Hand-over after the visit to a firm that inspects plant rooms and server halls.

They want a small tracked robot that drives up to a cabinet or pipe run, looks, and handles light things. It needs two five-axis arms with parallel grippers, a stereo camera on a pan-tilt head, and a lidar looking forward. One hand holds a flap while the other takes a sample, sometimes from the floor just ahead. Their own staff will program it.

Volume: 10 a year. They will pay about €9,000, so parts and outside work should stay near €4,000.

Targets:
- Passes gaps of 600 mm, and under shelves at 420 mm with the arms parked and the head at any angle.
- One person lifts it: 10 kg at most.
- Clears 50 mm high objects lying between the tracks.
- 0.7 m/s on the level. Climbs 1 in 12 ramps, and stays put there with the power off. Hard floors, some carpet tiles; it must turn on both.
- Each arm carries 0.2 kg at full stretch and reaches 280 mm from its shoulder. The grippers take things 40 mm wide.
- 1.5 hours of mixed work per charge.
- Dry indoor rooms.
- A stop button on the robot kills all motion, while the computer keeps running.
- Their technician changes any arm motor or cable with hand tools.

Fixed by their software and stock:
- stereo camera, 175 wide, 30 high, 33 deep, two M3 holes underneath, 36 apart
- lidar, 69 diameter, 38 high, three M2.5 holes on a 46 circle
- computer board, 100 x 79, 15 W
- their sensor bracket on the front: four M3 threads, 30 x 32 apart

As for ourselves: we are a small robot builder with assembly and electronics benches. Foundries, moulders, sheet-metal and machine shops, printing bureaus, and board, spring and cable makers are all within reach.

## Design

**What the floor asks of the tracks**

I budget 8.6 kg and put 9 kg, or 88 N, into the load cases. The hardest duty of a tracked robot is not the ramp but turning on the spot. On 1 in 12 the slope takes 7.3 N, so 3.7 N a track, plus about 3 N that I allow for the hinges. Turning on a hard floor at a friction of 0.7 takes 88 × 0.7 × 273 / (4 × 444) = 9.5 N a track, plus the same 3 N: 12.5 N. The 273 mm is the length on the floor and the 444 mm the distance between track centres. With only 350 mm between centres it would be 15.0 N. So I use the width that the 600 mm gap allows.

For the drive I choose a hub motor with driver and encoder inside, 67 mm in diameter, 0.55 N m rated and 1.1 at stall, at 200 rpm. It sits inside the sprocket. With 20 mm links, 13 teeth give a pitch radius of 41.8 mm and leave 3.6 mm of rim round the motor; 12 teeth would leave 0.5 mm. Sixteen teeth would cut the rated pull to 10.7 N, under the 12.5 N that turning asks. Thirteen give 13.2 N rated, 26 N at stall, and 13 × 20 mm × 200 rpm = 0.87 m/s. A 2:1 gear would double the pull, but leave 0.43 m/s and cost a gearbox on each side.

A sprocket at the end of the floor run would make a lower track, but every sill would then knock on the motor's bearings. I lift it above four 67 mm rollers, so the track is a triangle. The sprocket can then also tension the track. It hangs between two caps that slide on guide rods, and four springs of 13.6 N push it up. Less about 5 N for the drive's weight, and divided by 1.17 for the slopes of the two runs, that keeps 42 N in the track, above the 26 N at stall. The caps can go 6 mm down and 12 mm up. Each millimetre takes up about 1.2 mm of track, so the whole way is worth some 21 mm, a little over one link. A track can thus be made taut whatever its wear.

Two 10 mm aluminium rods run right across hull and wings and carry both track units. The wings' collars end 0.5 mm from the track plates, so the rods have hardly any free length to bend.

**Where the arms stand**

Arms on the deck would be easy to mount. But the deck starts 103 mm behind the nose, so a gripper pointing down would reach the floor only some 20 mm ahead of the tracks. I narrow the hull's nose to 144 mm and put each arm beside it, on a shelf in front of the wing. The shoulder is then 130 mm up, and the gripper comes down about 130 mm ahead of the tracks. The shoulder blocks and yaw holders clear the floor by 65 mm.

The axes are yaw, shoulder, elbow, wrist pitch and wrist roll. The elbow stops 17 degrees short of straight, which leaves a reach of 316 mm. The load at the fingertips asks 0.2 × 9.81 × 0.306 = 0.60 N m of the shoulder. The arm itself adds about 0.77, so 1.37 N m in all. The elbow needs about 0.95. Ordinary bus servos give 1.0 N m rated, which would leave the elbow 5 percent, and a wrist brake of 0.05 / (9.81 × 0.089) = 0.057 kg, 89 mm from the elbow, would use that up. So shoulders and elbows get the stronger type in the same case, with 1.57 rated and 4.9 at stall. Industrial joint actuators would give far more, and end the budget.

Yaw and pitch joints are forks, screwed to a disc on each side of the servo. A 10 N knock sideways at the fingertips is 3.2 N m at the shoulder. One disc would pass all of it to the servo's output bearing; two discs 38 mm apart share it as 83 N each. The fork is 0.3 mm wider than the discs, and the idler disc floats on its pin to meet it. Wrist roll and head pan carry less and hang on one disc.

In the gripper a 20-tooth pinion of module 1.25 drives two racks, one for each finger. At 1 N m each rack gets 1 / 0.0125 / 2 = 40 N. On a nylon tooth 5.8 mm wide that is 40 / (5.8 × 1.25 × 0.32) = 17 MPa, about a third of the 48 at which sintered PA12 breaks. Whether the teeth last under long, repeated grips must be tested. The jaws open 45.8 mm.

**Thirty-three shapes, ten robots**

Hull, arms, rollers and links come to 33 plastic shapes. If a mould costs €4,000, each shape would add €400 to every robot of the first year. Folded sheet is cheap for boxes, but not for servo pockets and cable ducts. So all 33 are laser-sintered PA12, with walls of mostly 2.5 to 3 mm, 0.3 mm round whatever slides in, and heat-set inserts wherever a machine screw goes into a print. Even the links, at 840 a year, stay printed for now.

The process sets two rules. Long prints can differ by 0.8 mm, so tray, wings and cover have coarse holes, and their far screws stand on washers in slots. And nylon creeps under a tight screw, so aluminium bushes and spacers lead the axle and cross screws' force past it. Bearing seats are bored after printing. Pins, rods and spacers are plain work from wire and bar.

**Power, stop and leads**

The computer takes 15 W, the sensors, speaker and fan about 9 W, and I allow 36 W for motion. At 60 W a pack of 18 V and 5 Ah would last 90 / 60 = 1.5 hours, with nothing left for its ageing or for brakes. So it has a second layer of cells, which makes 10 Ah, or 180 Wh. Aged to 80 percent, it still gives 144 / 1.5 = 96 W for the 1.5 hours, 36 W more than the budget. It lies low and to the rear, at y = 233, where it balances the arms. Its lower layer hangs in a well under the belly tray, 55 mm above the floor, so the leads over the pack keep their room.

The stop button opens a relay and a transistor in series, which feed hub motors, servos and lidar. On the computer's 5 V the lidar's rotor would turn on after a stop, so its USB lead carries only data, and two wires bring its 5 V from the power board. A break contact on the relay should also brake the tracks through a resistor; neither is in the circuit yet. The computer has its own converter and stays on.

Each servo has its own lead from the power board, with a plug at each end, and its own fuse; each shoulder has two. The elbow's stronger servo would draw 4.2 A at stall through its one lead, so its torque limit is set to 2.9 N m, or 4.2 × 2.9 / 4.9 = 2.5 A. One shared bus lead would be thinner, but one break or blown fuse could stop the whole arm. The loom passes under the shelf, along the yaw holder and through the outboard cheeks, where it crosses the pitch axes. At the wrist the gripper's leads hang in a free loop for the roll.

**Putting it together**

Hull, wings, boards and rods come first. The arms are built on the bench, each lead drawn in before its fork closes. The camera's lead has a fixed USB plug that can't turn behind the pan servo, so it goes through the empty neck first; to renew the camera, that servo comes out. The track units are also built on the bench and bolted to the rods. The belly tray with the battery goes on last, so until then all sockets of power board and computer are open from below.

**Check against the brief**

- Width: met, 537 mm over the spring caps.
- Height: met, 373 mm with the head tilted fully up.
- Mass: 8.6 kg is an estimate from the drawn volumes and the bought parts' weights. Within 10 kg if the brakes, and any stronger servos and motors, add less than 1.4 kg; to be weighed.
- Clearance: met, 55 mm under the battery's well and 65 mm under the arms' bases. The track frames hang lower, but up to 62 mm they stand only 3 mm inside the tracks' inner edges.
- Speed: met at 18 V. Even if the 200 rpm are without load, the hinges' 3 N leave 0.87 × (1 - 3 / 26) = 0.77 m/s. At 16.5 V it may be only 0.87 × (16.5 / 18 - 3 / 26) = 0.70, so it must be measured there, and a faster winding chosen if it falls short.
- Ramp: climbing met, 6.7 N a track against 13.2. Staying put is missed, as there is no holding brake. The hinges' 3 N a track falls short of the slope's 3.7 N, so staying put with the power off also needs the friction of motors and bearings; to be tested. I won't park on that: each sprocket needs a brake that a spring closes when the power goes, good for at least 4.1 N × 41.8 mm = 0.17 N m, which holds the robot even at 10 kg. Its type, and its place beside motor and stub axle, must still be worked out.
- Turning: on hard floors it turns at 9 kg, with 12.5 N a track of the 26 at stall. Steady turns aren't shown: the 13.2 rated leaves 5 percent, on a friction and hinge drag that I assume and that must be measured. At 10 kg it would ask 98 × 0.7 × 273 / (4 × 444) + 3 = 13.5 N a track, just over the 13.2 rated, so this must be worked out again once the brakes are weighed. Carpet is missed for continuous turning: at a friction of 1 to 1.4 it asks 17 to 22 N, above the rating and below stall, so the robot makes short turns or arcs there. At 10 kg it asks 18 to 24 N, close to the 26 at stall, so even short turns must then be tried. Steady turns need hub motors rated at 24 N × 41.8 mm = 1.0 N m; whether one fits the sprocket's 67 mm must be checked, and the buyer should say whether short ones will do.
- Payload: not shown with the arms' brakes. Without them the elbow has 1.57 - 0.95 = 0.62 N m in hand, and the shoulder 1.57 - 1.37 = 0.20. Brakes at elbow and wrist, 66 and 155 mm from the shoulder, may thus weigh 0.20 / (9.81 × (0.066 + 0.155)) = 0.09 kg each; to be worked out with the brakes' weight, and tested warm.
- Reach and grip: met, 316 mm and 45.8 mm. Both hands reach one flap: yawed 35 degrees inward, each gets (40 + 316) × sin 35° = 204 mm across, and the middle is 127 away.
- Run time: met at the 60 W budgeted, 144 / 60 = 2.4 hours with the pack aged to 80 percent; the 60 W is to be tested. The brakes' coils add to it, and may take up to 36 W.
- Stop: partly met. The circuit cuts the power of tracks, arms, head and lidar, and the computer stays on, with the fans that cool it. Missed for the tracks: without resistor and brakes the robot coasts on, 9 × 0.87² / (2 × 6) = 0.57 m against the hinges' 6 N alone, so the sprockets' brakes must be sized to stop it too. Missed for raised arms: the servos have no brakes, so the arms sag; they are parked folded. The button may be pressed with a hand under a raised arm, so shoulder, elbow and wrist pitch need such brakes too; their weight may call for a still stronger servo at the shoulder. Room for the brakes beside the forks, and for such a servo in the shoulder block, must still be found.
- Dry rooms: met, but the servos are unsealed, so it must stay dry.
- Service: by layout each lead can be renewed alone, and each arm servo once the link beyond it is unscrewed. For the shoulder and roll servos the joint before them must be opened too, since it covers their screws. For the roll servo the grip servo must also come out, since it covers the palm's screws. To be tried by a technician.
- Camera, lidar, computer and bracket: met, each on its own holes. The arms cross the lidar's beam wherever they rise above about 175 mm, and even with the arms folded, level hands and their cameras stand in it. This stays open: a driving pose with the hands pitched down out of the beam must be worked out, and the buyer asked how much of the view the arms may cover at work.
- Cost: not costed; parts and outside work must be priced against the €4,000 before release. Printing without moulds, bus servos and gearless drives serve it; eight brakes, the second layer of cells and the stronger elbow servos add to it.

One more weak spot: at the end of the take-up the springs give only 4.3 N each, about 10 N in the track. So worn links are changed once the caps have risen 6 mm. There the springs still give 8.9 N each, which keeps (4 × 8.9 - 5) / 1.17 = 26 N in the track, the motor's pull at stall.

The model that follows still lacks the brakes of tracks and arms. I won't release it until they are in.

design.py (build123d, millimetres) builds the pieces and their assembly, and ends with product, the parts list, where each made piece names the folder of its shop programs. Its other words: bodies: what moves as one, the first standing still; joins: how the copies of a body hold; joints: a tree, each at 0 in the pose drawn; stops: copies that meet at the end of a range; couples: gears, screws, belts and cables; rolls: how it runs on the floor; springs: their two ends; cables: drawn only; order: each copy with the way it comes from, and how far; show: about six seconds of the product at work; along: threaded on before the wire is fixed; yearly: how many are made in a year; spec: the ratings, loads, sizes and flows of such a product; drives: what moves each axis; tools: tool points with their payload. Part 1 of 4:

FILE: design.py
"""A tracked robot with two five-axis arms, parallel grippers, a pan-tilt stereo head and a lidar.

x runs across (the robot's left is +x), y rearward from the nose, z up from the floor."""

import math
from collections import defaultdict
from contextlib import contextmanager
from functools import cache

from build123d import *


# ---- Fits and fastenings
FIT, SNUG, PRESS = 0.3, 0.1, 0.05  # round whatever slides into a printed pocket; between walls that are both screwed to it; tight in a reamed hole
WALL, SKIN = 3, 2.5
LEAD = 0.4  # lead-in chamfer
M2_CLEAR, M25_CLEAR, M3_CLEAR, M5_CLEAR, M8_CLEAR = 2.3, 2.8, 3.3, 5.5, 8.2
M2_HEAD, M25_HEAD, M3_HEAD = 4.5, 5, 6.1  # counterbores
# Two long prints differ by up to 0.8 in length. So they meet at ISO 273 coarse holes, and the far screws of tray, wings and cover stand on washers in slots
M3_COARSE, COARSE_HEAD, WASHER_SEAT, SLOT_TRAVEL, SLOT_LUG = 3.6, 6.5, 8, 0.8, 13
INSERT_D, INSERT_L, INSERT_HOLE, SHORT_HOLE = 4, 4, 7, 5.5  # M3 heat-set insert
BIG_INSERT_D, BIG_INSERT_L = 6, 8  # M5 heat-set insert
SMALL_PILOT, SMALL_CLEAR, PILOT_DEPTH = 1.7, 2.4, 6.5  # for tapping screws 2.2
BOSS_D, POST_D, BOSS_H, TIE_HOLE, DRAIN_D = 9, 7, 10, 4, 4
M3_WASHER, M5_WASHER = (7, 3.2, 0.5), (10, 5.3, 1)  # outside, bore, thickness
LOCK_NUTS = {3: (5.5, 2.4, 4), 8: (13, 6.8, 9.2)}  # across flats, height of the hexagon, and over the nylon ring
LEAD_D, THICK_LEAD = 2.4, 3.5  # a servo's three twisted cores of 22 AWG, and a wrist camera's USB lead; the leads of stereo camera and hub motors
BEARING_BORE, BEARING_D, BEARING_W, BEARING_LAND, BEARING_SEAT = 8, 22, 7, 12.5, 21.92  # 608

# ---- Bus servo, STS3215, and STS3250 in the same case: z is its axis, x points to its tail
SERVO_NOSE, SERVO_TAIL, SERVO_HALF_W, SERVO_HALF_H, SERVO_EDGE = 10.2, 35, 12.35, 15.5, 0.7
SERVO_SCREW_FAR, SERVO_SCREW_NEAR, SERVO_SCREW_Y, SERVO_SCREW_DEPTH = 29, 8.3, 10.25, 5
SERVO_SOCKET_X, SERVO_SOCKET_Y, SERVO_SOCKET = 16, 5.1, (4.9, 9.8)  # two Molex 5267 sockets of three pins
PLUG_HALF = SERVO_SOCKET_Y + SERVO_SOCKET[1] / 2 + FIT  # the way that both plugs need
DISC_D, DISC_T, DISC_FACE, DISC_CIRCLE = 20, 3, 19, 14
# The discs measure 38 across. A fork is FIT wider, and its screws draw the idler disc out along its pin, on which it floats.
IDLER_FACE = DISC_FACE + FIT
DISC_FACES = {1: DISC_FACE, -1: IDLER_FACE}
CRADLE_R, CRADLE_H, CRADLE_FROM, CRADLE_HALF = 13, 1.2, 5, 10.2  # the arc in each cheek that its disc seats in
DISC_GRIP, CASE_GRIP = 3, 2  # wall under a disc screw and under a case screw
SERVO_SWEEP = 14.6  # radius that the servo's nose needs
POCKET_HALF = SERVO_HALF_W + FIT

# ---- Hull
HULL_BOTTOM, HULL_TOP = 95, 142
NOSE_HALF, HULL_REAR = 72, 304
WING_X, WING_FRONT, WING_REAR = 174, 103, 302
TONGUES_Y, TONGUE_HALF, TONGUE_TIP, TONGUE_Z, TONGUE_SCREW_X, TONGUE_GRIP = (40, 111, 294), 5.5, 61, (100, 108), 66, 4  # of each wing, in the hull
TONGUE_SCREWS = {s: [(s * TONGUE_SCREW_X, y) for y in TONGUES_Y] for s in (-1, 1)}  # the last is in a slot
PASSAGE_Y, PASSAGE_Z = (122, 160), (113, 134)  # from the hull into each wing
SHAFT_REAR, SHAFT_OUTLET_X, WING_DRAINS = 226, 63.5, [(90, 285), (160, 190)]
RECESS_DEPTH, RECESS_SLOT, RECESS_BAY = 7.5, ((60, 98), (194, 212)), ((98, 138), (186, 220))
DECK_HOLES = [(115, 276, 5.5), (107, 243, 3.8), (127, 243, 3.8), (108, 216, 3.8)]  # x, y, d
DECK_VENTS, DECK_VENT_W, DECK_VENT_X, DECK_VENT_PITCH, DECK_VENT_Y = 4, 1.6, 108, 5.5, (200, 208)
MOTOR_WINDOW = [(148, 139), (170, 139), (170, 129), (157, 129)]  # x, z; the motor's JST XH plug, 12.3 x 5.7, passes it
SHELF_Z = (100, 110)
SHELF = [(72, 0), (109, 31), (109, 34), (145, 34), (174, 59), (174, 103), (72, 103)]
SHELF_RELIEFS_X, SHELF_RELIEF_Y = [(82, 114), (140, 169)], (73, 99)
SHELF_RIBS_X = (90, 115, 140, 160)
HOLDER_HALF, HOLDER_Y, HOLDER_WAY, HOLDER_STRAP, HOLDER_PORT = 18, (34, 66), 13, (44, 1.5), (46, 76)
LOOM_TIE = (60, 82)  # y, z through the holder
NOSE_PLATE_T, NOSE_Z, NOSE_SCREW_X, NOSE_MOUNT = 3, 120, 63, (30, 32)
NOSE_SIDE_HOLE, WING_FRONT_HOLE = (36, 119), (150, 121)
TRAY_HALF, TRAY_Y, TRAY_BOTTOM = 62.5, (15, 292), 78
TRAY_FLOOR, TRAY_GRIP = TRAY_BOTTOM + SKIN, 4
AIR_SLOT, INLETS, INLET_PITCH, INLET_Y, OUTLETS, OUTLET_PITCH = 2.5, 9, 9, (139, 163), 6, 4
TRAY_SCREWS = [(x, y) for y in (24, 186, 283) for x in (-54, 54)]
TRAY_SLOTS, TRAY_HOLES = TRAY_SCREWS[:2], TRAY_SCREWS[2:]
HATCH = ((-42, 42), (182, 238))  # under the centre cover: a hand reaches the computer's sockets through it
ARM_LEAD_Y, ARM_LEAD_Z = (76, 96), (98, 107)  # from the nose into the underside of each shelf: a USB-A plug, 16 x 8, passes it
SWITCH_AT, SWITCH_HOLE, JACK_AT, JACK_HOLE = (-30, 120), (19.2, 12.9), (30, 120), 12.3  # x, z in the rear wall
CROSS_Y, CROSS_Z, CROSS_D, CROSS_BOSS, CROSS_THREAD = (131, 171), 103, 10, 15, 16
COLLAR_X, COLLAR_HALF, COLLAR_SLIT, COLLAR_FOOT, COLLAR_SCREW_Z = (179, 189.5), 7, 3, 88, 93  # the slit end of each sleeve
COLLAR_NUT_DEPTH, COLLAR_RELIEF = 3, 1.5

# ---- Centre cover, lidar and stop button
COVER_HALF, COVER_FRONT, COVER_REAR, COVER_TOP, COVER_ROOM = 60, 41, 255, 214, 75
BEVEL_Y, BEVEL_ANGLE = 204, 30
SCAN_Z, SCAN_SLIT, LENS_D = 179, 7.5, 6  # the lidar's scan plane, and the slit in the cover about it
COVER_SLIT = (SCAN_Z - SCAN_SLIT / 2, SCAN_Z + SCAN_SLIT / 2)
COVER_SCREWS = [(x, y) for y in (84, 247.5) for x in (-52.5, 52.5)]
COVER_HOLES, COVER_SLOTS = COVER_SCREWS[:2], COVER_SCREWS[2:]
MIC_AT, MIC_D, SPEAKER_AT = (49.5, 183.5), 3, (30, 186)
GRILLE_SLOTS, GRILLE_W, GRILLE_X, GRILLE_PITCH, GRILLE_Y = 6, 1.8, 21, 4, (181, 197)
LIDAR_Y, LIDAR_D, LIDAR_BASE_H, LIDAR_ROTOR_H, LIDAR_CIRCLE, LIDAR_SHOULDER = 32, 69, 19, 19, 46, 1
LIDAR_PLATE_T, LIDAR_PLATE_R, LIDAR_SCREWS, LIDAR_LEAD_Y, LIDAR_LEAD_D = 6, 24, [(-46, 18), (46, 18)], 46, 14
LIDAR_BAY_D, LIDAR_BAY_TOP = 75, 187.5
LIDAR_CROWN, LIDAR_WINDOWS, LIDAR_WINDOW_H, LIDAR_VISOR = (12, 7), [(-12, 19), (16, 20)], 7.5, (58, 10, 0.5)  # windows: x and width
STOP_ALONG, STOP_D, STOP_HOLE = 37, 42, 22.3  # the knob is the stop button, in a 22 mm panel hole

# ---- Electrics
BOARD_SIZE, BOARD_T, BOARD_HOLES, BOARD_AT, BOARD_PROPS = (96, 96), 1.6, (86, 86), (0, 67, 130), [(6, -6), (17.5, 28)]
BOARD_SOCKETS = {"battery": (-30, -40), "switch": (21, -41), "computer feed": (31, -40), "charge": (29, -27.5), "stop": (41, -34), "fan": (41, -27), "computer": (43, -10), "lidar": (-40, -21),
                 "servo feed": (-16, 10), "servo return": (14, -5.5), "left motor": (-28.25, 33), "right motor": (-13.25, 33)}
PORT_COLUMNS, PORT_FIRST, PORT_PITCH, PORT_ROWS = {"left": 2.5, "right": 32.5}, 1.5, 6, 8  # Molex 5267 sockets: in each column seven for an arm, and the last for the head
SERVO_PORTS = {side: [(x, PORT_FIRST + k * PORT_PITCH) for k in range(PORT_ROWS)] for side, x in PORT_COLUMNS.items()}
BATTERY_SIZE, BATTERY_Y, BAY_H, CLAMP_SPAN, CLAMP_W, CLAMP_T, CLAMP_GRIP = (108, 74, 46), 233, 6, 90, 18, 6, 4
PAD_SIZE, PAD_SQUEEZE = (15, 20, 3), 1
BAY_FLOOR = TRAY_FLOOR - BATTERY_SIZE[2] / 2  # the pack's lower layer of cells hangs in a well under the tray
CLAMP_Z = BAY_FLOOR + BATTERY_SIZE[2] + PAD_SIZE[2] - PAD_SQUEEZE
COMPUTER_SIZE, COMPUTER_HOLES, COMPUTER_HOLE_D, COMPUTER_AT = (100, 79), (86, 58), 2.75, (0, 137, HULL_TOP + 5)
FAN_W, FAN_T, FAN_HOLES, FAN_AT, FAN_PAD, FAN_MOUTH = 30, 10, (24, 24), (29, 163), (34, 7), 25  # x, z in the cover's rear wall
FAN_RIM, FAN_GRIP, FAN_HOLE, FAN_CLEAR, FAN_HEAD = 1.5, 3, 2.8, 3.8, 7
CONVERTER_SIZE, CONVERTER_HOLES, CONVERTER_AT = (52, 60), (44, 52), [(-31, 150), (31, 150)]
CONVERTER_Z, TERMINAL_DEPTH = HULL_TOP - WALL - 7, 3
AUDIO_SIZE, AUDIO_HOLES, AUDIO_Z = (48, 26), (0, 36), COVER_TOP - WALL - 6

# ---- Neck and head
NECK_HALF, NECK_Y, NECK_Z, NECK_ROOF = 21, (46, 117), (190.5, 249), 4
NECK_SCREWS = [(x, y) for x in (-16.8, 16.8) for y in (84, 110)]
NECK_ROOM_REAR = NECK_Y[1] - WALL
GROMMET_Z, GROMMET_HOLE, GROMMET_D, GROMMET_LIP, GROMMET_SKIN = 231, 20.5, 24, 1.5, 1  # M20, in the neck's rear wall
GROMMET_LEADS = {"camera": (-3, THICK_LEAD), "tilt": (3, LEAD_D)}  # x, and the lead's diameter
NECK_HOLES = [(x, 51.5) for x in (-14, 14)]
PAN_Y, TILT_HEIGHT, CUP_FOOT, CUP_RIM = 66, 42, 1.5, 21
PAN_SERVO_Z = NECK_Z[1] - NECK_ROOF - SERVO_HALF_H
HOOD_HALF, HOOD_FRONT, HOOD_REAR, HOOD_H, HOOD_BEVEL, HOOD_SCREWS = 98.5, 77, 17.5, 40, (9, 6.5), 20
HOOD_CORNER, HOOD_UNDERCUT, HOOD_OPENING, HOOD_GRIP, HOOD_RIB = (15, 12), (-15, 32), (29, -30), 2, ((94, 97.5), 2.5)
YOKE_TOP, YOKE_CHEEK, YOKE_BRIDGE = 36, 5, 8
CAMERA_SIZE, CAMERA_FRONT, CAMERA_Z, BASELINE, CAMERA_SCREWS = (175, 33, 30), 72, 19.5, 120, [(-18, -56), (18, -56)]
CAMERA_PORT, HOOD_SEAM = (28.5, 15), (20, 0.8, 1.5)  # x, z; height, width, depth
CAMERA_PAD, BEZEL_FACE, BEZEL_T, BEZEL_LUG = (60, 20), 73, 3, (5.5, 11)
BEZEL_SCREWS = [(x, z) for x in (-90.5, 90.5) for z in (7.5, 30.5)]

# ---- Track unit: x from the track's middle
TRACK_X, LINKS, PITCH, LINK_HALF = 222, 42, 20, 29
KNUCKLE_R, KNUCKLE_ZONE, LINK_WEB, TREAD_H = 4.5, (6, 21), (-3, 3.5), 9
TREAD_EDGE, TREAD_SHOULDER = 0.7, (22, 5.5)
TREAD = [(0, -0.5), (2.5, -0.5), (6, 3), (6, 5), (11.5, 10), (11.5, 14), (15.5, 14), (16, 10), (18, 8), (19, 5.5), (22, 4.8),
         (23.5, 0), (29, 0), (29, 6), (26.5, 9), (15.5, 18.5), (11, 18.5), (2, 8.5), (0, 8.5)]  # half of the chevron
TOOTH_X, TOOTH_W, WINDOW_W = 13.5, 3.4, 5
HORN_X, HORN_TIP_X, HORN_L, HORN_H = (17, 22), (18.5, 21.3), (9, 3), 11
PIN_D, PIN_L, PIN_HEAD, PIN_LEAD, PIN_SEAT, PIN_SLIP, PIN_KNURL = 3, 57.5, (4.5, 1.5), 0.25, 2.9, 0.2, (1.5, 7.5)
MASTER, MASTER_L, GROOVE_D, GROOVE_W, GROOVE_AT = 6, 60.5, 2.3, 0.65, 58.3  # the link that opens the track, its pin, and the groove for a DIN 6799 clip
CLIP_D, CLIP_T, CLIP_MOUTH = 6, 0.6, 1.94
ROLLER_D, ROLLER_HALF, ROLLER_FIRST, ROLLER_PITCH, SPOKES = 67, 16, 6, 91, 8
SPOKE_T, SPOKE_RING_T = 2, 1.5
# A roller's first bearing is pressed to its shoulder, and the second, by both rings, until it meets the spacer.
# Its seat is deeper by more than the print can be wide, so the axle screw never loads the balls
ROLLER_SEATS = {-1: BEARING_W, 1: BEARING_W + 0.6}
ROLLER_Y = [ROLLER_FIRST + k * ROLLER_PITCH for k in range(4)]
AXLE_Z, AXLE_SEAT = TREAD_H + KNUCKLE_R + ROLLER_D / 2, 20
PLATE_X, BEAM_Z, LOBE_R, TOWER_TOP, TOWER_REAR, PLATE_CORNER, PLATE_BLEND, GUSSET_H = (22.5, 32), (46, 74), 14.5, 112, 179, 8, 3, 12
CROSS_SEAT, SPACER_D, SPIGOT_D = 26, 12, 8
BUSH_D, BUSH_FLANGE, CONE_TIP_R = 10.5, (12, 1), 8.5
SPROCKET_Y, SPROCKET_TEETH, SPROCKET_TIP, TOOTH_HALF, SPROCKET_WEB = 74, 13, 43, (5.7, 2.1), (9, 14)
SPROCKET_RIBS, SPROCKET_RIB_T = 6, 3
SPROCKET_R = PITCH / 2 / math.sin(math.pi / SPROCKET_TEETH)
SPRING_X, SPRING_SPAN, SEAT_W, SEAT_Z, SEAT_HUMP = 34.5, 50, 24, 86, 92
SPRING_D, SPRING_WIRE, SPRING_COILS, SPRING_FREE = 21, 1.5, 9, 62
CAP_Z, CAP_BLOCK, CAP_CORNER, CAP_EDGE, CAP_BORE, CAP_GROOVE, CAP_WELL = (2.5, 14), (13, 14.5), 11.5, 2, 9.5, 5.5, 8
CAP_RELIEF = [(PLATE_X[0], 29), (26, 35.5), (32, 35.5), (36, 39.5)]  # x and radius: clear of the track's horns, knuckles and pins, with their side play
# The sprocket can go down and up from where a new track holds it. Both ways together take up one link, so links of any batch or wear can be made taut.
DROP, RISE = 6, 12
GUIDE_D, GUIDE_JOURNAL, GUIDE_STUD, GUIDE_STUD_L, GUIDE_NECK, GUIDE_NECK_L, GUIDE_TOMMY = 14, 6, 5, 8, 3.8, 2, 3
GUIDE_L, GUIDE_BEARING, GUIDE_TAP, GUIDE_TAP_DRILL, GUIDE_THREAD = 50, 12, 4, 3.3, 10
MOTOR_D, STATOR_D, STATOR_FACE, STATOR_CIRCLE, ROTOR_CIRCLE = 67, 22, 25.5, 17, 44  # M0602C hub motor
STUB_FLANGE, STUB_SHOULDER, STUB_SHOULDER_D = 6, 1, 11.5
HUB_FACE = STATOR_FACE - STUB_FLANGE - STUB_SHOULDER

# ---- Left arm: x outboard, -y forward, from each joint's axis. The right arm is its mirror image.
YAW_X, YAW_Y, YAW_Z = 127, 16, 89
SHOULDER_Y, SHOULDER_Z = -40, 129.5
BLOCK_HALF, BLOCK_FRONT, BLOCK_KINK, BLOCK_NOTCH, BLOCK_Z, BLOCK_FORK = 28.5, -55, -42, -19, (65, 115), 5
BLOCK_BLEND = 1.5
WELL_REAR, WELL_HALF, WELL_MOUTH, SET_SCREW_SPAN, SET_SCREW_Z, SET_SCREW_L = (20, -27), 16, -25, 16, 103.5, 8
ARM_HALF, ARM_EDGE, SERVO_X, FORK_FLOOR = 29, 0.8, -3.5, 16
SERVO_SIDES = (SERVO_X - SERVO_HALF_H - FIT, SERVO_X + SERVO_HALF_H)
FORK = (SERVO_X - DISC_FACE, SERVO_X + IDLER_FACE)
DUCT_X, DUCT_HALF = (FORK[1] + DISC_GRIP, ARM_HALF - SKIN), 8.5
UPPER_R, UPPER_L, ELBOW_Y, ELBOW_Z = 11, 77, 60, 28.5
FORE_Z, FORE_R, FORE_BOX, FORE_L, FORE_ROOF, FORE_WINDOW = (-14.2, 15.8), 12.5, 73, 89, -4, ((2, 12.5), (-19, 0))
WRIST_R, WRIST_L, ROLL_X = 14.2, 59.5, -6
WRIST_WINDOW, WRIST_TIE = ((-58, -47.5), (1.5, 11.7)), (-44, 1)  # the window passes a Molex 5264 plug, 10 x 4, and the camera's, 10 x 5
WRIST_DUCT_HALF, WRIST_ROOM_HALF = 6.5, 11.7

# ---- Gripper: z forward from the roll disc, y up
PALM_HALF, PALM_Y, PALM_PLATE, PALM_PORT = 29, (-14.5, 15.5), 5.5, (-2, 19)
PALM_OUTLINE = [(18, PALM_Y[0]), (PALM_HALF, -8), (PALM_HALF, 3), (16, PALM_Y[1])]
PALM_WAY_X, PALM_WAY_Z = (14.2, 20.2), (21, 32)  # the through pocket, which passes the camera's plug
PALM_NOTCH_X, PALM_NOTCH = 9, (5.5, 4)  # in its upper rear edge: depth and length
PALM_WEB, PALM_WEB_T = [PALM_OUTLINE[0], (13, -34)], 3.5  # behind the grip servo's tail
PALM_PLUGS_Y, PALM_TIE_Y = (-19.5, -13), -10.5
PALM_L = PALM_PLATE + 2 * SERVO_HALF_H
FRAME_HALF, FRAME_FACE, FRAME_SCREW_X = 39, PALM_PLATE + SERVO_HALF_H + DISC_FACE, 24.5
RAIL_Y, RAIL_LIP, RAIL_TOP, RAIL_LIP_T, RAIL_GROOVE = (19, 23.5), 26, 54, 4, (41.6, 44.4, 21.3)
FRAME_BACK_HALF, TAB_X, TAB_END, TAB_LIP, RAIL_EDGE = 18, (4, 15), 34, (2.5, 41), 0.8
JAW_STOP_X, JAW_STOP_Y = 37, sum(RAIL_Y) / 2
MODULE, PINION_TEETH, PINION_T, PRESSURE, BACKLASH = 1.25, 20, 5.8, 20, 0.2
PINION_R = MODULE * PINION_TEETH / 2
PINION_PLAY, PINION_RELIEF_D = 0.8, 29  # under and over the pinion: the errors of two prints, and a running fit
JAW_OPEN, JAW_W, JAW_LUG, JAW_ROOT, JAW_TIP, RACK_L = 22, 12, 31.5, (48.6, 58), 99, 30
JAW_RELIEF = 0.8  # the face falls back toward the root by more than the rails' play lets a finger splay, so the tips meet first
HOOK_Z, HOOK_SLOT, GUSSET_Y = (44, 46, 56), 3, (4, 16.5)
BLADE_T, BLADE_HALF, SERRATION, SERRATIONS = 3, (22, 9), 2.5, 11
WEB_T, WEB_HALF, WEB_END, RIB_Y, RIB_T = 8, (15, 7), 91, (15.5, 6), (3, 2.4)
STALK_Z, STALK_H, STALK_LEAN, STALK_FOOT, STALK_SCREW_X, STALK_GRIP, EYE_TILT = 16.5, 31, 8, 1.5, 3.5, 3, 27
STALK_PAD = ((-11, 11), (-6, 7))
EYE_PLATE, EYE_WINDOW, EYE_HOLES = (33, 35, 5), (21, 19), 28  # a 32 mm board camera

# ---- Pose, in degrees: yaw outward, upper arm, forearm and wrist above level, roll
POSE = {"left": (25.5, -4, 37.5, 68, 20),
        "right": (9.5, 9, 2, -3, 0)}
PAN, TILT = 26, 12
# The yaw ends at nose and track, the shoulder at the shelf, and the elbow where the forearm's roof comes to its servo.
# Within these ranges the controller keeps a folded arm off its own base, and the arms off head and tracks.
YAW_RANGE, SHOULDER_RANGE, ELBOW_RANGE, PITCH_SWING, ROLL_SWING = (-35, 80), (-4, 180), (-2, 138), 90, 150
PAN_SWING, TILT_RANGE = 90, (-45, 30)
SIDES = {"left": 1, "right": -1}

CUT, KEEP = Mode.SUBTRACT, Mode.INTERSECT
STANDING = (Align.CENTER, Align.CENTER, Align.MIN)
X, Y, Z = Vector(1, 0, 0), Vector(0, 1, 0), Vector(0, 0, 1)
SIGNS = (-1, 1)


# ---- Features, each of which works on the part being built

def both(half, middle=0):
    return (middle - half, middle + half)


def row_of(count, pitch):
    return [pitch * (k - (count - 1) / 2) for k in range(count)]


def circle_of(count, d, start=0):
    return [(d / 2 * math.cos(a), d / 2 * math.sin(a)) for a in (math.radians(start + 360 * k / count) for k in range(count))]


def corners_of(size, middle=(0, 0)):
    return [(middle[0] + a * size[0] / 2, middle[1] + b * size[1] / 2) for a in SIGNS for b in SIGNS]


def mirrored(half):
    """A whole outline from its half at +x."""
    return half + [(-x, y) for x, y in reversed(half) if x]


def block(x, y, z, mode=Mode.ADD):
    with Locations((min(x), min(y), min(z))):
        Box(*(abs(b - a) for a, b in (x, y, z)), align=Align.MIN, mode=mode)


def posts(spots, way, d, length, mode=Mode.ADD):
    with Locations(*[Plane(spot, z_dir=way) for spot in spots]):
        Cylinder(d / 2, length, align=STANDING, mode=mode)


def holes(spots, way, d, depth, lead=0):
    posts(spots, way, d, depth, CUT)
    if lead:
        with Locations(*[Plane(spot, z_dir=way) for spot in spots]):
            Cone(d / 2 + lead, d / 2, lead, align=STANDING, mode=CUT)


def insert_holes(spots, way, depth=INSERT_HOLE):
    holes(spots, way, INSERT_D, depth, LEAD)


def pocket(x, y, z, mouth):
    """A square pocket that opens toward mouth, with a lead-in."""
    block(x, y, z, CUT)
    low, high = (Vector(*(end(span) for span in (x, y, z))) for end in (min, max))
    plane = Plane((low + high) / 2 + mouth * abs((high - low).dot(mouth)) / 2, x_dir=X, z_dir=-mouth)
    w, h = (abs((high - low).dot(way)) + 2 * LEAD for way in (plane.x_dir, plane.y_dir))
    extrude(plane * outline(corners_in_turn(w, h)), LEAD, dir=-mouth, taper=45, mode=CUT)


def screw_holes(seats, way, clear, grip, head, room):
    """Clearance holes that run along way from the seats of the heads, and counterbores back from there."""
    holes(seats, way, clear, grip)
    holes(seats, -way, head, room)


def slots(spots, way, d, depth):
    """Upright holes, drawn out along y."""
    with BuildSketch(mode=Mode.PRIVATE) as slot:
        SlotCenterToCenter(SLOT_TRAVEL, d, rotation=90)
    extrude([Pos(*spot) * slot.face() for spot in spots], depth, dir=way, mode=CUT)


def washer_slots(seats, way, grip, room):
    """Slots that run along way from the seats of the washers, and counterbores back from there."""
    slots(seats, way, M3_COARSE, grip)
    slots(seats, -way, WASHER_SEAT, room)


def outline(points, radius=0):
    with BuildSketch(mode=Mode.PRIVATE) as sketch:
        Polygon(*points, align=None)
        if radius:
            fillet(sketch.vertices(), radius)
    return sketch.sketch


def prism(axis, span, section, mode=Mode.ADD):
    """A section, drawn in (y, z), (x, z) or (x, y), extruded along the third axis."""
    plane = {"x": Plane.YZ.offset(min(span)), "y": Plane.XZ.offset(-max(span)), "z": Plane.XY.offset(min(span))}[axis]
    extrude(plane * section, abs(span[1] - span[0]), dir=plane.z_dir, mode=mode)


def turned(profile, mode=Mode.ADD):
    """A profile of (radius, z), revolved about z."""
    revolve(Plane.XZ * outline(profile), Axis.Z, mode=mode)


def taper(*sections):
    """A ruled loft through rectangles (x span, y span, z)."""
    loft([(Pos(sum(x) / 2, sum(y) / 2, z) * outline(corners_in_turn(x[1] - x[0], y[1] - y[0]))).face() for x, y, z in sections], ruled=True)


def corners_in_turn(w, h):
    return [(-w / 2, -h / 2), (w / 2, -h / 2), (w / 2, h / 2), (-w / 2, h / 2)]


def rounded(a, b, radius):
    return Pos(sum(a) / 2, sum(b) / 2) * outline(corners_in_turn(abs(a[1] - a[0]), abs(b[1] - b[0])), radius)


DISC_SCREWS = circle_of(4, DISC_CIRCLE, 45)


def disc_holes(face, way, thickness, centre=3):
    """Four counterbored holes and the centre hole, in a cheek that lies on a servo disc at face."""
    plane = Plane(face, x_dir=Y if abs(way.X) else X, z_dir=way)
    screw_holes([plane.from_local_coords((a, b, DISC_GRIP)) for a, b in DISC_SCREWS], -way, M3_CLEAR, DISC_GRIP, M3_HEAD, thickness)
    holes([face], way, centre, thickness)


def cradle(face, way, toward):
    """An arc that stands in from a cheek, on the side toward its link. The fork goes on until the disc seats in it."""
    with BuildSketch(mode=Mode.PRIVATE) as arc:
        Circle(CRADLE_R)
        Circle((DISC_D + FIT) / 2, mode=CUT)
        with Locations((CRADLE_FROM + CRADLE_R / 2, 0)):
            Rectangle(CRADLE_R, 2 * CRADLE_HALF, mode=KEEP)
    extrude(Plane(face, x_dir=toward, z_dir=way) * arc.sketch, CRADLE_H, dir=-way)


# ---- The track's path

def track_pins(sprocket_z):
    """The pins (y, z), one pitch apart round sprocket and end rollers, and how far the last overshoots the first."""
    wheels = [(SPROCKET_Y, sprocket_z, SPROCKET_R), *((y, AXLE_Z, AXLE_Z - TREAD_H) for y in (ROLLER_Y[-1], ROLLER_Y[0]))]
    runs = []  # heading and length from each wheel to the next
    for (ya, za, ra), (yb, zb, rb) in zip(wheels, wheels[1:] + wheels[:1]):
        span = math.hypot(yb - ya, zb - za)
        runs.append((math.atan2(zb - za, yb - ya) + math.asin((rb - ra) / span), math.sqrt(span ** 2 - (rb - ra) ** 2)))
    wraps = [(runs[k - 1][0] - runs[k][0]) % math.tau for k in range(3)]
    length = sum(wrap * wheel[2] + run[1] for wrap, wheel, run in zip(wraps, wheels, runs))

    def point(s):
        s %= length
        for (y, z, r), wrap, (heading, run) in zip(wheels, wraps, runs):
            if s <= wrap * r + run + 1e-9:
                a, on = heading + max(wrap - s / r, 0), max(s - wrap * r, 0)
                return (y - r * math.sin(a) + on * math.cos(a), z + r * math.cos(a) + on * math.sin(a))
            s -= wrap * r + run

    marks = [FIRST_PIN]
    for _ in range(LINKS):
        marks.append(solve(lambda s: math.dist(point(s), point(marks[-1])) - PITCH, marks[-1], marks[-1] + 1.2 * PITCH))
    return [point(s) for s in marks[:-1]], marks[-1] - FIRST_PIN - length


def solve(rising, low, high):
    for _ in range(36):
        middle = (low + high) / 2
        low, high = (low, middle) if rising(middle) > 0 else (middle, high)
    return middle


FIRST_PIN = 20  # along the path, from where it meets the sprocket
SPROCKET_Z = round(solve(lambda z: -track_pins(z)[1], 110, 145), 3)  # the springs lift it until the track is taut
PINS = track_pins(SPROCKET_Z)[0]
SPRING_L = SPROCKET_Z + CAP_Z[0] - SEAT_Z
GUIDE_SHOULDER = GUIDE_L - RISE - GUIDE_BEARING - DROP
BOARD_FRAME = Pos(*BOARD_AT) * Rot(0, 180, 0)
FAN_FRAME = Plane((FAN_AT[0], COVER_REAR - FAN_PAD[1], FAN_AT[1]), x_dir=X, z_dir=-Y).location
STOP_PLANE = Plane((0, BEVEL_Y, COVER_TOP), x_dir=X, z_dir=Z.rotate(Axis.X, -BEVEL_ANGLE)).location * Pos(0, STOP_ALONG, 0)
EYE_PLANE = Pos(0, STALK_FOOT + STALK_H, -STALK_LEAN) * Rot(EYE_TILT, 0, 0) * Pos(0, EYE_PLATE[1] / 2, 0)



CONVERTER_SCREWS = [(x, y, CONVERTER_Z) for at in CONVERTER_AT for x, y in corners_of(CONVERTER_HOLES, at)[::3]]
BOARD_SCREWS = [(x, y, BOARD_AT[2]) for x, y in corners_of(BOARD_HOLES, BOARD_AT)]
COLLAR_SCREWS = [(sum(COLLAR_X) / 2, y, COLLAR_SCREW_Z) for y in CROSS_Y]
TRAY_SEAT, TONGUE_SEAT = HULL_BOTTOM - TRAY_GRIP, TONGUE_Z[0] - TONGUE_GRIP  # z of the heads' undersides; a washer is sunk by its thickness
CLAMP_SCREWS = [(0, y, CLAMP_Z) for y in both(CLAMP_SPAN / 2, BATTERY_Y)]
AUDIO_SCREWS = [(x, y, AUDIO_Z) for x, y in corners_of(AUDIO_HOLES, SPEAKER_AT)[:2]]
FAN_SCREWS = [(x, COVER_REAR - FAN_PAD[1] + FAN_GRIP, z) for x, z in corners_of(FAN_HOLES, FAN_AT)[::3]]


@cache
def make_hull():
    inner, roof = NOSE_HALF - WALL, HULL_TOP - WALL
    with BuildPart() as hull:
        block(both(NOSE_HALF), (0, HULL_REAR), (HULL_BOTTOM, HULL_TOP))
        block(both(inner), (WALL, HULL_REAR - SKIN), (HULL_BOTTOM + WALL, roof), CUT)
        block(both(TRAY_HALF - SKIN), (TRAY_Y[0] + SKIN, TRAY_Y[1] - SKIN), (HULL_BOTTOM, roof), CUT)
        # Lugs for the belly tray
        for x, y in TRAY_SCREWS:
            block((x - math.copysign(BOSS_D / 2, x), math.copysign(inner, x)), both(BOSS_D / 2, y), (HULL_BOTTOM, HULL_BOTTOM + BOSS_D))
        insert_holes([(x, y, HULL_BOTTOM) for x, y in TRAY_SCREWS], Z)
        # Inserts for the nose plate, the accessory mount and the lidar plate
        nose = [(x, 0, z) for x, z in [(-NOSE_SCREW_X, NOSE_Z), (NOSE_SCREW_X, NOSE_Z), *corners_of(NOSE_MOUNT, (0, NOSE_Z))]]
        lidar = [(x, y, HULL_TOP) for x, y in LIDAR_SCREWS]
        for spots, way in ((nose, Y), (lidar, -Z)):
            posts(spots, way, BOSS_D, INSERT_HOLE + 2)
            insert_holes(spots, way)
        # Posts for the computer above the roof, and for the converters and the power board under it
        computer = [(x, y, COMPUTER_AT[2]) for x, y in corners_of(COMPUTER_HOLES, COMPUTER_AT)]
        posts(computer, -Z, POST_D, COMPUTER_AT[2] - roof)
        holes(computer, -Z, SMALL_PILOT, PILOT_DEPTH)
        posts(CONVERTER_SCREWS, Z, BOSS_D, roof - CONVERTER_Z)
        insert_holes(CONVERTER_SCREWS, Z)
        posts(BOARD_SCREWS, Z, BOSS_D, roof - BOARD_AT[2])
        posts([(BOARD_FRAME * Pos(*at)).position for at in BOARD_PROPS], Z, POST_D, roof - BOARD_AT[2])
        insert_holes(BOARD_SCREWS, Z)
        # Slots and pads for the wings' tongues, which are screwed from below
        for s in SIGNS:
            for y, play in zip(TONGUES_Y, (FIT, FIT, FIT + SLOT_TRAVEL / 2)):
                block((s * TONGUE_TIP, s * inner), both(TONGUE_HALF, y), (HULL_BOTTOM, TONGUE_Z[0]))
                block((s * inner, s * NOSE_HALF), both(TONGUE_HALF + play, y), (TONGUE_Z[0], TONGUE_Z[1] + FIT), CUT)
            *near, far = TONGUE_SCREWS[s]
            screw_holes([(x, y, TONGUE_SEAT) for x, y in near], Z, M3_COARSE, TONGUE_GRIP, COARSE_HEAD, WALL)
            washer_slots([(*far, TONGUE_SEAT + M3_WASHER[2])], Z, TONGUE_GRIP, WALL)
        # Cross rods and cable ways
        holes([(-NOSE_HALF, y, CROSS_Z) for y in CROSS_Y], X, CROSS_D + FIT, 2 * NOSE_HALF)
        for s in SIGNS:
            prism("x", (s * inner, s * NOSE_HALF), rounded(PASSAGE_Y, PASSAGE_Z, 4), CUT)
            holes([(s * NOSE_HALF, *NOSE_SIDE_HOLE)], -s * X, TIE_HOLE, WALL)
            prism("x", (s * inner, s * NOSE_HALF), rounded(ARM_LEAD_Y, ARM_LEAD_Z, 2), CUT)
        prism("z", (roof, HULL_TOP), rounded(*HATCH, 6), CUT)
        holes([(0, LIDAR_LEAD_Y, HULL_TOP)], -Z, LIDAR_LEAD_D, WALL)
        holes([(x, y, HULL_TOP) for x, y in COVER_HOLES], -Z, M3_COARSE, WALL)
        slots([(x, y, HULL_TOP) for x, y in COVER_SLOTS], -Z, M3_COARSE, WALL)
        # Main switch and charging socket
        block(both(SWITCH_HOLE[0] / 2, SWITCH_AT[0]), (HULL_REAR - SKIN, HULL_REAR), both(SWITCH_HOLE[1] / 2, SWITCH_AT[1]), CUT)
        holes([(JACK_AT[0], HULL_REAR, JACK_AT[1])], -Y, JACK_HOLE, SKIN)
        # Each deck recess begins in the roof, over a walled shaft that drains it through the underside, beside the tray
        (start, _), (front, _) = RECESS_SLOT
        for s in SIGNS:
            block((s * (start - SKIN), s * inner), (front - SKIN, SHAFT_REAR + SKIN), (HULL_BOTTOM, roof))
            block((s * start, s * inner), (front, SHAFT_REAR), (HULL_BOTTOM + WALL, roof), CUT)
            block((s * SHAFT_OUTLET_X, s * inner), (front, SHAFT_REAR), (HULL_BOTTOM, roof), CUT)
            block((s * start, s * NOSE_HALF), RECESS_SLOT[1], (HULL_TOP - RECESS_DEPTH, HULL_TOP), CUT)
    return hull.part


@cache
def make_left_wing():
    floor = HULL_TOP - RECESS_DEPTH
    with BuildPart() as wing:
        block((NOSE_HALF, WING_X), (WING_FRONT, WING_REAR), (HULL_BOTTOM, HULL_TOP))
        block((NOSE_HALF, WING_X - SKIN), (WING_FRONT + SKIN, WING_REAR - SKIN), (HULL_BOTTOM + SKIN, HULL_TOP - SKIN), CUT)
        # Stepped recess with its vents, and the accessory holes
        for x, y in (RECESS_SLOT, RECESS_BAY):
            block((max(x[0] - SKIN, NOSE_HALF), x[1] + SKIN), (y[0] - SKIN, y[1] + SKIN), (floor - SKIN, HULL_TOP))
        for x, y in (RECESS_SLOT, RECESS_BAY):
            block(x, y, (floor, HULL_TOP), CUT)
        for k in range(DECK_VENTS):
            block(both(DECK_VENT_W / 2, DECK_VENT_X + k * DECK_VENT_PITCH), DECK_VENT_Y, (floor - SKIN, floor), CUT)
        for x, y, d in DECK_HOLES:
            holes([(x, y, HULL_TOP)], -Z, d, RECESS_DEPTH + SKIN)
        prism("y", (WING_FRONT, WING_FRONT + SKIN), outline(MOTOR_WINDOW), CUT)
        holes([(WING_FRONT_HOLE[0], WING_FRONT, WING_FRONT_HOLE[1])], Y, TIE_HOLE, SKIN)
        holes([(x, y, HULL_BOTTOM) for x, y in WING_DRAINS], Z, DRAIN_D, SKIN)
        # Sleeves for the cross rods. Each ends in a slit collar that clamps its rod, with a pocket for the screw's nut
        rods = [(NOSE_HALF, y, CROSS_Z) for y in CROSS_Y]
        posts(rods, X, CROSS_BOSS, COLLAR_X[1] - NOSE_HALF)
        for (x, y, z), way in zip(COLLAR_SCREWS, (-Y, Y)):
            block(COLLAR_X, both(COLLAR_HALF, y), (COLLAR_FOOT, CROSS_Z))
            block(COLLAR_X, both(COLLAR_SLIT / 2, y), (COLLAR_FOOT, CROSS_Z), CUT)
            block((COLLAR_X[0] - COLLAR_RELIEF, COLLAR_X[0]), both(CROSS_BOSS, y), (COLLAR_FOOT, CROSS_Z), CUT)
            holes([Vector(x, y, z) + way * COLLAR_HALF], -way, M3_CLEAR, 2 * COLLAR_HALF)
            with BuildSketch(Plane(Vector(x, y, z) - way * COLLAR_HALF, x_dir=X, z_dir=way)):
                RegularPolygon((LOCK_NUTS[3][0] + FIT) / 2, 6, major_radius=False)
            extrude(amount=COLLAR_NUT_DEPTH, mode=CUT)
        for x in SHELF_RIBS_X:  # ribs that carry the arm's moment from the shelf to the front sleeve
            block(both(WALL / 2, x), (WING_FRONT, CROSS_Y[0]), (HULL_BOTTOM, SHELF_Z[1]))
        holes(rods, X, CROSS_D + FIT, COLLAR_X[0] - NOSE_HALF, LEAD)
        holes([(COLLAR_X[1], y, CROSS_Z) for y in CROSS_Y], -X, CROSS_D + SNUG, COLLAR_X[1] - COLLAR_X[0], LEAD)  # snug, so the collar grips with its slit open
        # Arm shelf, relieved from below, and the holder of the yaw servo
        prism("z", SHELF_Z, outline(SHELF))
        for x in SHELF_RELIEFS_X:
            prism("z", (SHELF_Z[0], SHELF_Z[1] - WALL), rounded(x, SHELF_RELIEF_Y, 4), CUT)
        block((NOSE_HALF, SHELF_RELIEFS_X[0][1]), ARM_LEAD_Y, ARM_LEAD_Z, CUT)
        block(both(HOLDER_HALF, YAW_X), HOLDER_Y, (BLOCK_Z[0], SHELF_Z[0]))
        under, over = both(SERVO_HALF_H, YAW_Z)
        pocket(both(POCKET_HALF, YAW_X), (HOLDER_Y[0], YAW_Y + SERVO_TAIL + FIT), (under, over + SNUG), -Y)
        block(both(PLUG_HALF, YAW_X), (HOLDER_Y[0], HOLDER_Y[0] + WALL), (BLOCK_Z[0], under), CUT)  # room for the plugs
        block(both(HOLDER_WAY / 2, YAW_X), HOLDER_Y, (BLOCK_Z[0], under), CUT)  # cable way
        block(both(HOLDER_HALF, YAW_X), (HOLDER_STRAP[0], HOLDER_Y[1]), (BLOCK_Z[0], BLOCK_Z[0] + HOLDER_STRAP[1]))  # its floor keeps the yaw servo's lead in
        holes([(YAW_X + HOLDER_HALF, *HOLDER_PORT)], -X, M3_CLEAR, HOLDER_HALF - POCKET_HALF)
        holes([(YAW_X + HOLDER_HALF, *LOOM_TIE)], -X, TIE_HOLE, 2 * HOLDER_HALF)  # the arm's loom is tied to the holder's flank
        for z, way in ((under - CASE_GRIP, Z), (over + CASE_GRIP, -Z)):  # two screws in each face of the servo
            screw_holes([(x, YAW_Y + SERVO_SCREW_FAR, z) for x in both(SERVO_SCREW_Y, YAW_X)], way, M2_CLEAR, CASE_GRIP, M2_HEAD, 10)
        # Tongues that pilot the wing in the hull, with their roots and inserts
        for y in TONGUES_Y[1:]:
            wall = min((WING_FRONT, WING_REAR), key=lambda end: abs(end - y))
            block((NOSE_HALF, NOSE_HALF + BOSS_H), (wall, y + math.copysign(TONGUE_HALF, y - wall)), (HULL_BOTTOM, TONGUE_Z[1]))
        for y in TONGUES_Y:
            block((TONGUE_TIP, NOSE_HALF), both(TONGUE_HALF, y), TONGUE_Z)
        chamfer(wing.edges().group_by(Axis.X)[0], 2 * LEAD)
        insert_holes([(x, y, TONGUE_Z[0]) for x, y in TONGUE_SCREWS[1]], Z, SHORT_HOLE)
    return wing.part


@cache
def make_right_wing():
    return mirror(make_left_wing(), Plane.YZ)


@cache
def make_nose_plate():
    with BuildPart() as plate:
        block(both(NOSE_HALF - 0.5), (-NOSE_PLATE_T, 0), (HULL_BOTTOM, HULL_TOP))
        fillet(plate.faces().sort_by(Axis.Y)[0].edges().filter_by(Axis.Z), 1.5)
        holes([(x, 0, z) for x, z in corners_of(NOSE_MOUNT, (0, NOSE_Z))], -Y, INSERT_D, NOSE_PLATE_T)
        holes([(s * NOSE_SCREW_X, 0, NOSE_Z) for s in SIGNS], -Y, M3_COARSE, NOSE_PLATE_T)
    return plate.part


@cache
def make_belly_tray():
    # It carries only the battery, and goes on last
    with BuildPart() as tray:
        block(both(TRAY_HALF), TRAY_Y, (TRAY_BOTTOM, HULL_BOTTOM))
        block(both(TRAY_HALF - SKIN), (TRAY_Y[0] + SKIN, TRAY_Y[1] - SKIN), (TRAY_FLOOR, HULL_BOTTOM), CUT)
        for spots, lug in ((TRAY_HOLES, BOSS_H), (TRAY_SLOTS, SLOT_LUG)):
            for x, y in spots:
                block((x - math.copysign(lug / 2, x), math.copysign(TRAY_HALF, x)), both(lug / 2, y), (TRAY_FLOOR, HULL_BOTTOM))
        screw_holes([(x, y, TRAY_SEAT) for x, y in TRAY_HOLES], Z, M3_COARSE, TRAY_GRIP, COARSE_HEAD, HULL_BOTTOM - TRAY_BOTTOM)
        washer_slots([(x, y, TRAY_SEAT + M3_WASHER[2]) for x, y in TRAY_SLOTS], Z, TRAY_GRIP, HULL_BOTTOM - TRAY_BOTTOM)
        # Battery bay with a drain in each corner, and the pillars of its clamp
        w, d, _ = BATTERY_SIZE
        block(both(TRAY_HALF), both(d / 2 + SKIN, BATTERY_Y), (TRAY_FLOOR, TRAY_FLOOR + BAY_H))
        block(both(w / 2 + FIT + SKIN), both(d / 2 + FIT + SKIN, BATTERY_Y), (BAY_FLOOR - SKIN, TRAY_FLOOR))
        pocket(both(w / 2 + FIT), both(d / 2 + FIT, BATTERY_Y), (BAY_FLOOR, TRAY_FLOOR + BAY_H), Z)
        holes([(x, y, BAY_FLOOR - SKIN) for x, y in corners_of((w - DRAIN_D - 1, d - DRAIN_D - 1), (0, BATTERY_Y))], Z, DRAIN_D, SKIN)
        posts(CLAMP_SCREWS, -Z, BOSS_D + 3, CLAMP_Z - TRAY_FLOOR)
        insert_holes(CLAMP_SCREWS, -Z)
        for x in row_of(INLETS, INLET_PITCH):  # air inlet
            block(both(AIR_SLOT / 2, x), INLET_Y, (TRAY_BOTTOM, TRAY_FLOOR), CUT)
    return tray.part


@cache
def make_battery_clamp():
    # A bar that squeezes a foam pad by a third onto the battery
    with BuildPart() as clamp:
        with BuildSketch():
            SlotCenterToCenter(CLAMP_SPAN, CLAMP_W, rotation=90)
        extrude(amount=CLAMP_T)
        screw_holes([(0, y, CLAMP_GRIP) for y in both(CLAMP_SPAN / 2)], -Z, M3_CLEAR, CLAMP_GRIP, M3_HEAD, CLAMP_T)
    return clamp.part

def cover_profile(inset, front):
    slope, top = math.tan(math.radians(BEVEL_ANGLE)), COVER_TOP - inset
    knee, rear = BEVEL_Y - inset * math.tan(math.radians(BEVEL_ANGLE / 2)), COVER_REAR - inset
    return outline([(front, HULL_TOP), (rear, HULL_TOP), (rear, top - (rear - knee) * slope), (knee, top), (front, top)])


@cache
def make_centre_cover():
    inner, notch = COVER_HALF - WALL, NECK_HALF + FIT
    with BuildPart() as cover:
        prism("x", both(COVER_HALF), cover_profile(0, COVER_FRONT))
        fillet(cover.faces().sort_by(Axis.Y)[0].edges().filter_by(Axis.Z), 5)
        prism("x", both(inner), cover_profile(WALL, COVER_ROOM), CUT)
        for s in SIGNS:  # the front is hollow above and below the slit
            block((s * (notch + WALL), s * (inner - 1)), (COVER_FRONT + WALL + 1, COVER_ROOM), (NECK_Z[0], COVER_TOP - WALL), CUT)
            block((s * (LIDAR_BAY_D / 2 + WALL), s * (inner - 1)), (COVER_FRONT + WALL + 1, COVER_ROOM), (HULL_TOP, COVER_SLIT[0] - WALL), CUT)
        # Notch for the neck
        block(both(notch + WALL), (COVER_ROOM, NECK_Y[1] + FIT + WALL), (NECK_Z[0] - WALL, COVER_TOP))
        block(both(notch), (COVER_FRONT, NECK_Y[1] + FIT), (NECK_Z[0], COVER_TOP), CUT)
        holes([(x, y, NECK_Z[0]) for x, y in NECK_SCREWS], -Z, M3_CLEAR, WALL)
        block(both(10), (COVER_ROOM + 2, NECK_ROOM_REAR), (NECK_Z[0] - WALL, NECK_Z[0]), CUT)
        # Bay for the lidar, and the slit that its beam sweeps
        r = LIDAR_BAY_D / 2
        revolve(Pos(0, LIDAR_Y) * (Plane.XZ * outline([(0, HULL_TOP), (r, HULL_TOP), (r, LIDAR_BAY_TOP - 8), (r - 2, LIDAR_BAY_TOP - 3), (r - 7, LIDAR_BAY_TOP), (0, LIDAR_BAY_TOP)])),
                Axis((0, LIDAR_Y, 0), Z), mode=CUT)
        block(both(COVER_HALF), (COVER_FRONT, COVER_ROOM - WALL), COVER_SLIT, CUT)
        # Inserts for the screws from inside the hull
        for x, y in COVER_SCREWS:
            block((x - math.copysign(BOSS_D / 2, x), math.copysign(inner, x)), both(BOSS_D / 2, y), (HULL_TOP, HULL_TOP + BOSS_H))
        insert_holes([(x, y, HULL_TOP) for x, y in COVER_SCREWS], Z)
        # Speaker slots, microphone port, and the audio unit's posts
        for k in range(GRILLE_SLOTS):
            block(both(GRILLE_W / 2, GRILLE_X + k * GRILLE_PITCH), GRILLE_Y, (COVER_TOP - WALL, COVER_TOP), CUT)
        holes([(*MIC_AT, COVER_TOP)], -Z, MIC_D, WALL)
        posts(AUDIO_SCREWS, Z, BOSS_D, COVER_TOP - WALL - AUDIO_Z)
        insert_holes(AUDIO_SCREWS, Z, SHORT_HOLE)
        holes([STOP_PLANE.position], -Plane(STOP_PLANE).z_dir, STOP_HOLE, WALL + 1)
        # Seat and grille of the fan, which draws air in at the belly and past converters and computer. Its screws go in from outside
        pad = COVER_REAR - FAN_PAD[1]
        block(both(FAN_PAD[0] / 2, FAN_AT[0]), (pad - FAN_RIM, COVER_REAR), both(FAN_PAD[0] / 2, FAN_AT[1]))
        pocket(both(FAN_W / 2 + FIT, FAN_AT[0]), (pad - FAN_RIM, pad), both(FAN_W / 2 + FIT, FAN_AT[1]), -Y)
        holes([(FAN_AT[0], pad, FAN_AT[1])], Y, FAN_MOUTH, FAN_PAD[1] - WALL)
        screw_holes(FAN_SCREWS, -Y, FAN_CLEAR, FAN_GRIP, FAN_HEAD, FAN_PAD[1])
        for x in row_of(OUTLETS, OUTLET_PITCH):
            reach = math.sqrt((FAN_MOUTH / 2 - FIT) ** 2 - (abs(x) + AIR_SLOT / 2) ** 2)
            block(both(AIR_SLOT / 2, FAN_AT[0] + x), (COVER_REAR - WALL, COVER_REAR), both(reach, FAN_AT[1]), CUT)
    return cover.part


@cache
def make_lidar_plate():
    span = (HULL_TOP, HULL_TOP + LIDAR_PLATE_T)
    with BuildPart() as plate:
        block(both(COVER_HALF), (-NOSE_PLATE_T, COVER_FRONT - FIT), span)
        fillet(plate.faces().sort_by(Axis.Y)[0].edges().filter_by(Axis.Z), LIDAR_PLATE_R)
        posts([(0, LIDAR_Y, HULL_TOP)], Z, LIDAR_D, LIDAR_PLATE_T)
        screw_holes([(x, y, HULL_TOP + 2) for x, y in LIDAR_SCREWS], -Z, M3_CLEAR, 2, 7, LIDAR_PLATE_T)
        screw_holes([(x, LIDAR_Y + y, span[1] - 3) for x, y in circle_of(3, LIDAR_CIRCLE, -90)], Z, M25_CLEAR, 3, M25_HEAD, 3)
        holes([(0, LIDAR_LEAD_Y, HULL_TOP)], Z, LIDAR_LEAD_D, LIDAR_PLATE_T)
    return plate.part


# ---- Neck and head

@cache
def make_neck():
    roof = NECK_Z[1] - NECK_ROOF
    with BuildPart() as neck:
        prism("z", NECK_Z, rounded(both(NECK_HALF), NECK_Y, 3))
        pocket(both(POCKET_HALF), (PAN_Y - SERVO_NOSE - FIT, NECK_ROOM_REAR), (NECK_Z[0], roof), -Z)
        block(both(NECK_HALF - WALL), (NECK_Y[0] + WALL, NECK_SCREWS[0][1] - 6), (NECK_Z[0], PAN_SERVO_Z), CUT)
        holes([(0, NECK_Y[1], GROMMET_Z)], -Y, GROMMET_HOLE, WALL)  # the head's leads leave rearward, under a closed roof
        holes([(0, PAN_Y, NECK_Z[1])], -Z, DISC_D + 1, NECK_ROOF)
        holes([(x, y, NECK_Z[1]) for x, y in NECK_HOLES], -Z, M2_HEAD, WALL)
        screw_holes([(s * SERVO_SCREW_Y, PAN_Y + y, roof + CASE_GRIP) for s in SIGNS for y in (SERVO_SCREW_NEAR, SERVO_SCREW_FAR)], -Z, M2_CLEAR, CASE_GRIP, M2_HEAD, NECK_ROOF)
        for x in both(SERVO_SCREW_Y):  # the two counterbores beside the disc open into its bore
            with BuildSketch(Plane.XY.offset(roof + CASE_GRIP)):
                SlotCenterPoint((x / 2, PAN_Y + SERVO_SCREW_NEAR / 2), (x, PAN_Y + SERVO_SCREW_NEAR), M2_HEAD)
            extrude(amount=NECK_ROOF, mode=CUT)
        insert_holes([(x, y, NECK_Z[0]) for x, y in NECK_SCREWS], Z)
    return neck.part


@cache
def make_pan_bracket():
    # A cup on the pan disc that holds the tilt servo upright
    floor = TILT_HEIGHT - SERVO_TAIL - FIT
    with BuildPart() as cup:
        posts([(0, 0, 0)], Z, DISC_D, CUP_FOOT)
        prism("z", (CUP_FOOT, CUP_RIM), rounded((-SERVO_HALF_H - FIT - SKIN, SERVO_HALF_H + CASE_GRIP), both(POCKET_HALF + SKIN), 2))
        pocket((-SERVO_HALF_H - FIT, SERVO_HALF_H), both(POCKET_HALF), (floor, CUP_RIM), Z)
        disc_holes((0, 0, 0), Z, floor)
        holes([(SERVO_HALF_H, s * SERVO_SCREW_Y, TILT_HEIGHT - SERVO_SCREW_FAR) for s in SIGNS], X, M2_CLEAR, CASE_GRIP)
    return cup.part


@cache
def make_tilt_yoke():
    # A fork on the tilt servo's discs that carries the hood
    outer, half, under = DISC_FACE + YOKE_CHEEK, HOOD_SCREWS / 2 + BOSS_D / 2, YOKE_TOP - YOKE_BRIDGE
    gap = (-DISC_FACE, IDLER_FACE)
    with BuildPart() as yoke:
        prism("x", both(outer), outline(mirrored([(UPPER_R, 0), (half, under), (half, YOKE_TOP)])))
        posts([(-outer, 0, 0)], X, 2 * UPPER_R, 2 * outer)
        block(gap, both(half), (-UPPER_R, under), CUT)
        chamfer([edge for edge in yoke.edges() if round(edge.center().X, 2) in gap and edge.center().Z < under - 1], LEAD)
        for x, way in zip(gap, (-X, X)):
            disc_holes((x, 0, 0), way, YOKE_CHEEK)
            cradle((x, 0, 0), way, Z)
        insert_holes([(x, y, YOKE_TOP) for x, y in corners_of((HOOD_SCREWS, HOOD_SCREWS))], -Z, YOKE_BRIDGE - 2)
    return yoke.part


def hood_section(inset):
    half, top = HOOD_HALF - inset, HOOD_H - inset
    return outline(mirrored([(half, inset), (half, top - HOOD_BEVEL[1] + inset / 2), (half - HOOD_BEVEL[0] + inset * 0.7, top)]))


def hood_body(inset, front):
    """The hood's outside, or with an inset its room: bevelled edges, cut rear corners and an undercut back."""
    rear = HOOD_REAR - inset
    with BuildPart(mode=Mode.PRIVATE) as body:
        prism("y", (-front, rear), hood_section(inset))
        prism("z", (0, HOOD_H), outline(mirrored([(HOOD_HALF, -front), (HOOD_HALF, rear - HOOD_CORNER[1] - inset), (HOOD_HALF - HOOD_CORNER[0] - inset, rear)])), KEEP)
        prism("x", both(HOOD_HALF), outline([(-front, 0), (HOOD_UNDERCUT[0] - 1.5 * inset, 0), (rear, HOOD_UNDERCUT[1] + inset / 2), (rear, HOOD_H), (-front, HOOD_H)]), KEEP)
    return body.part
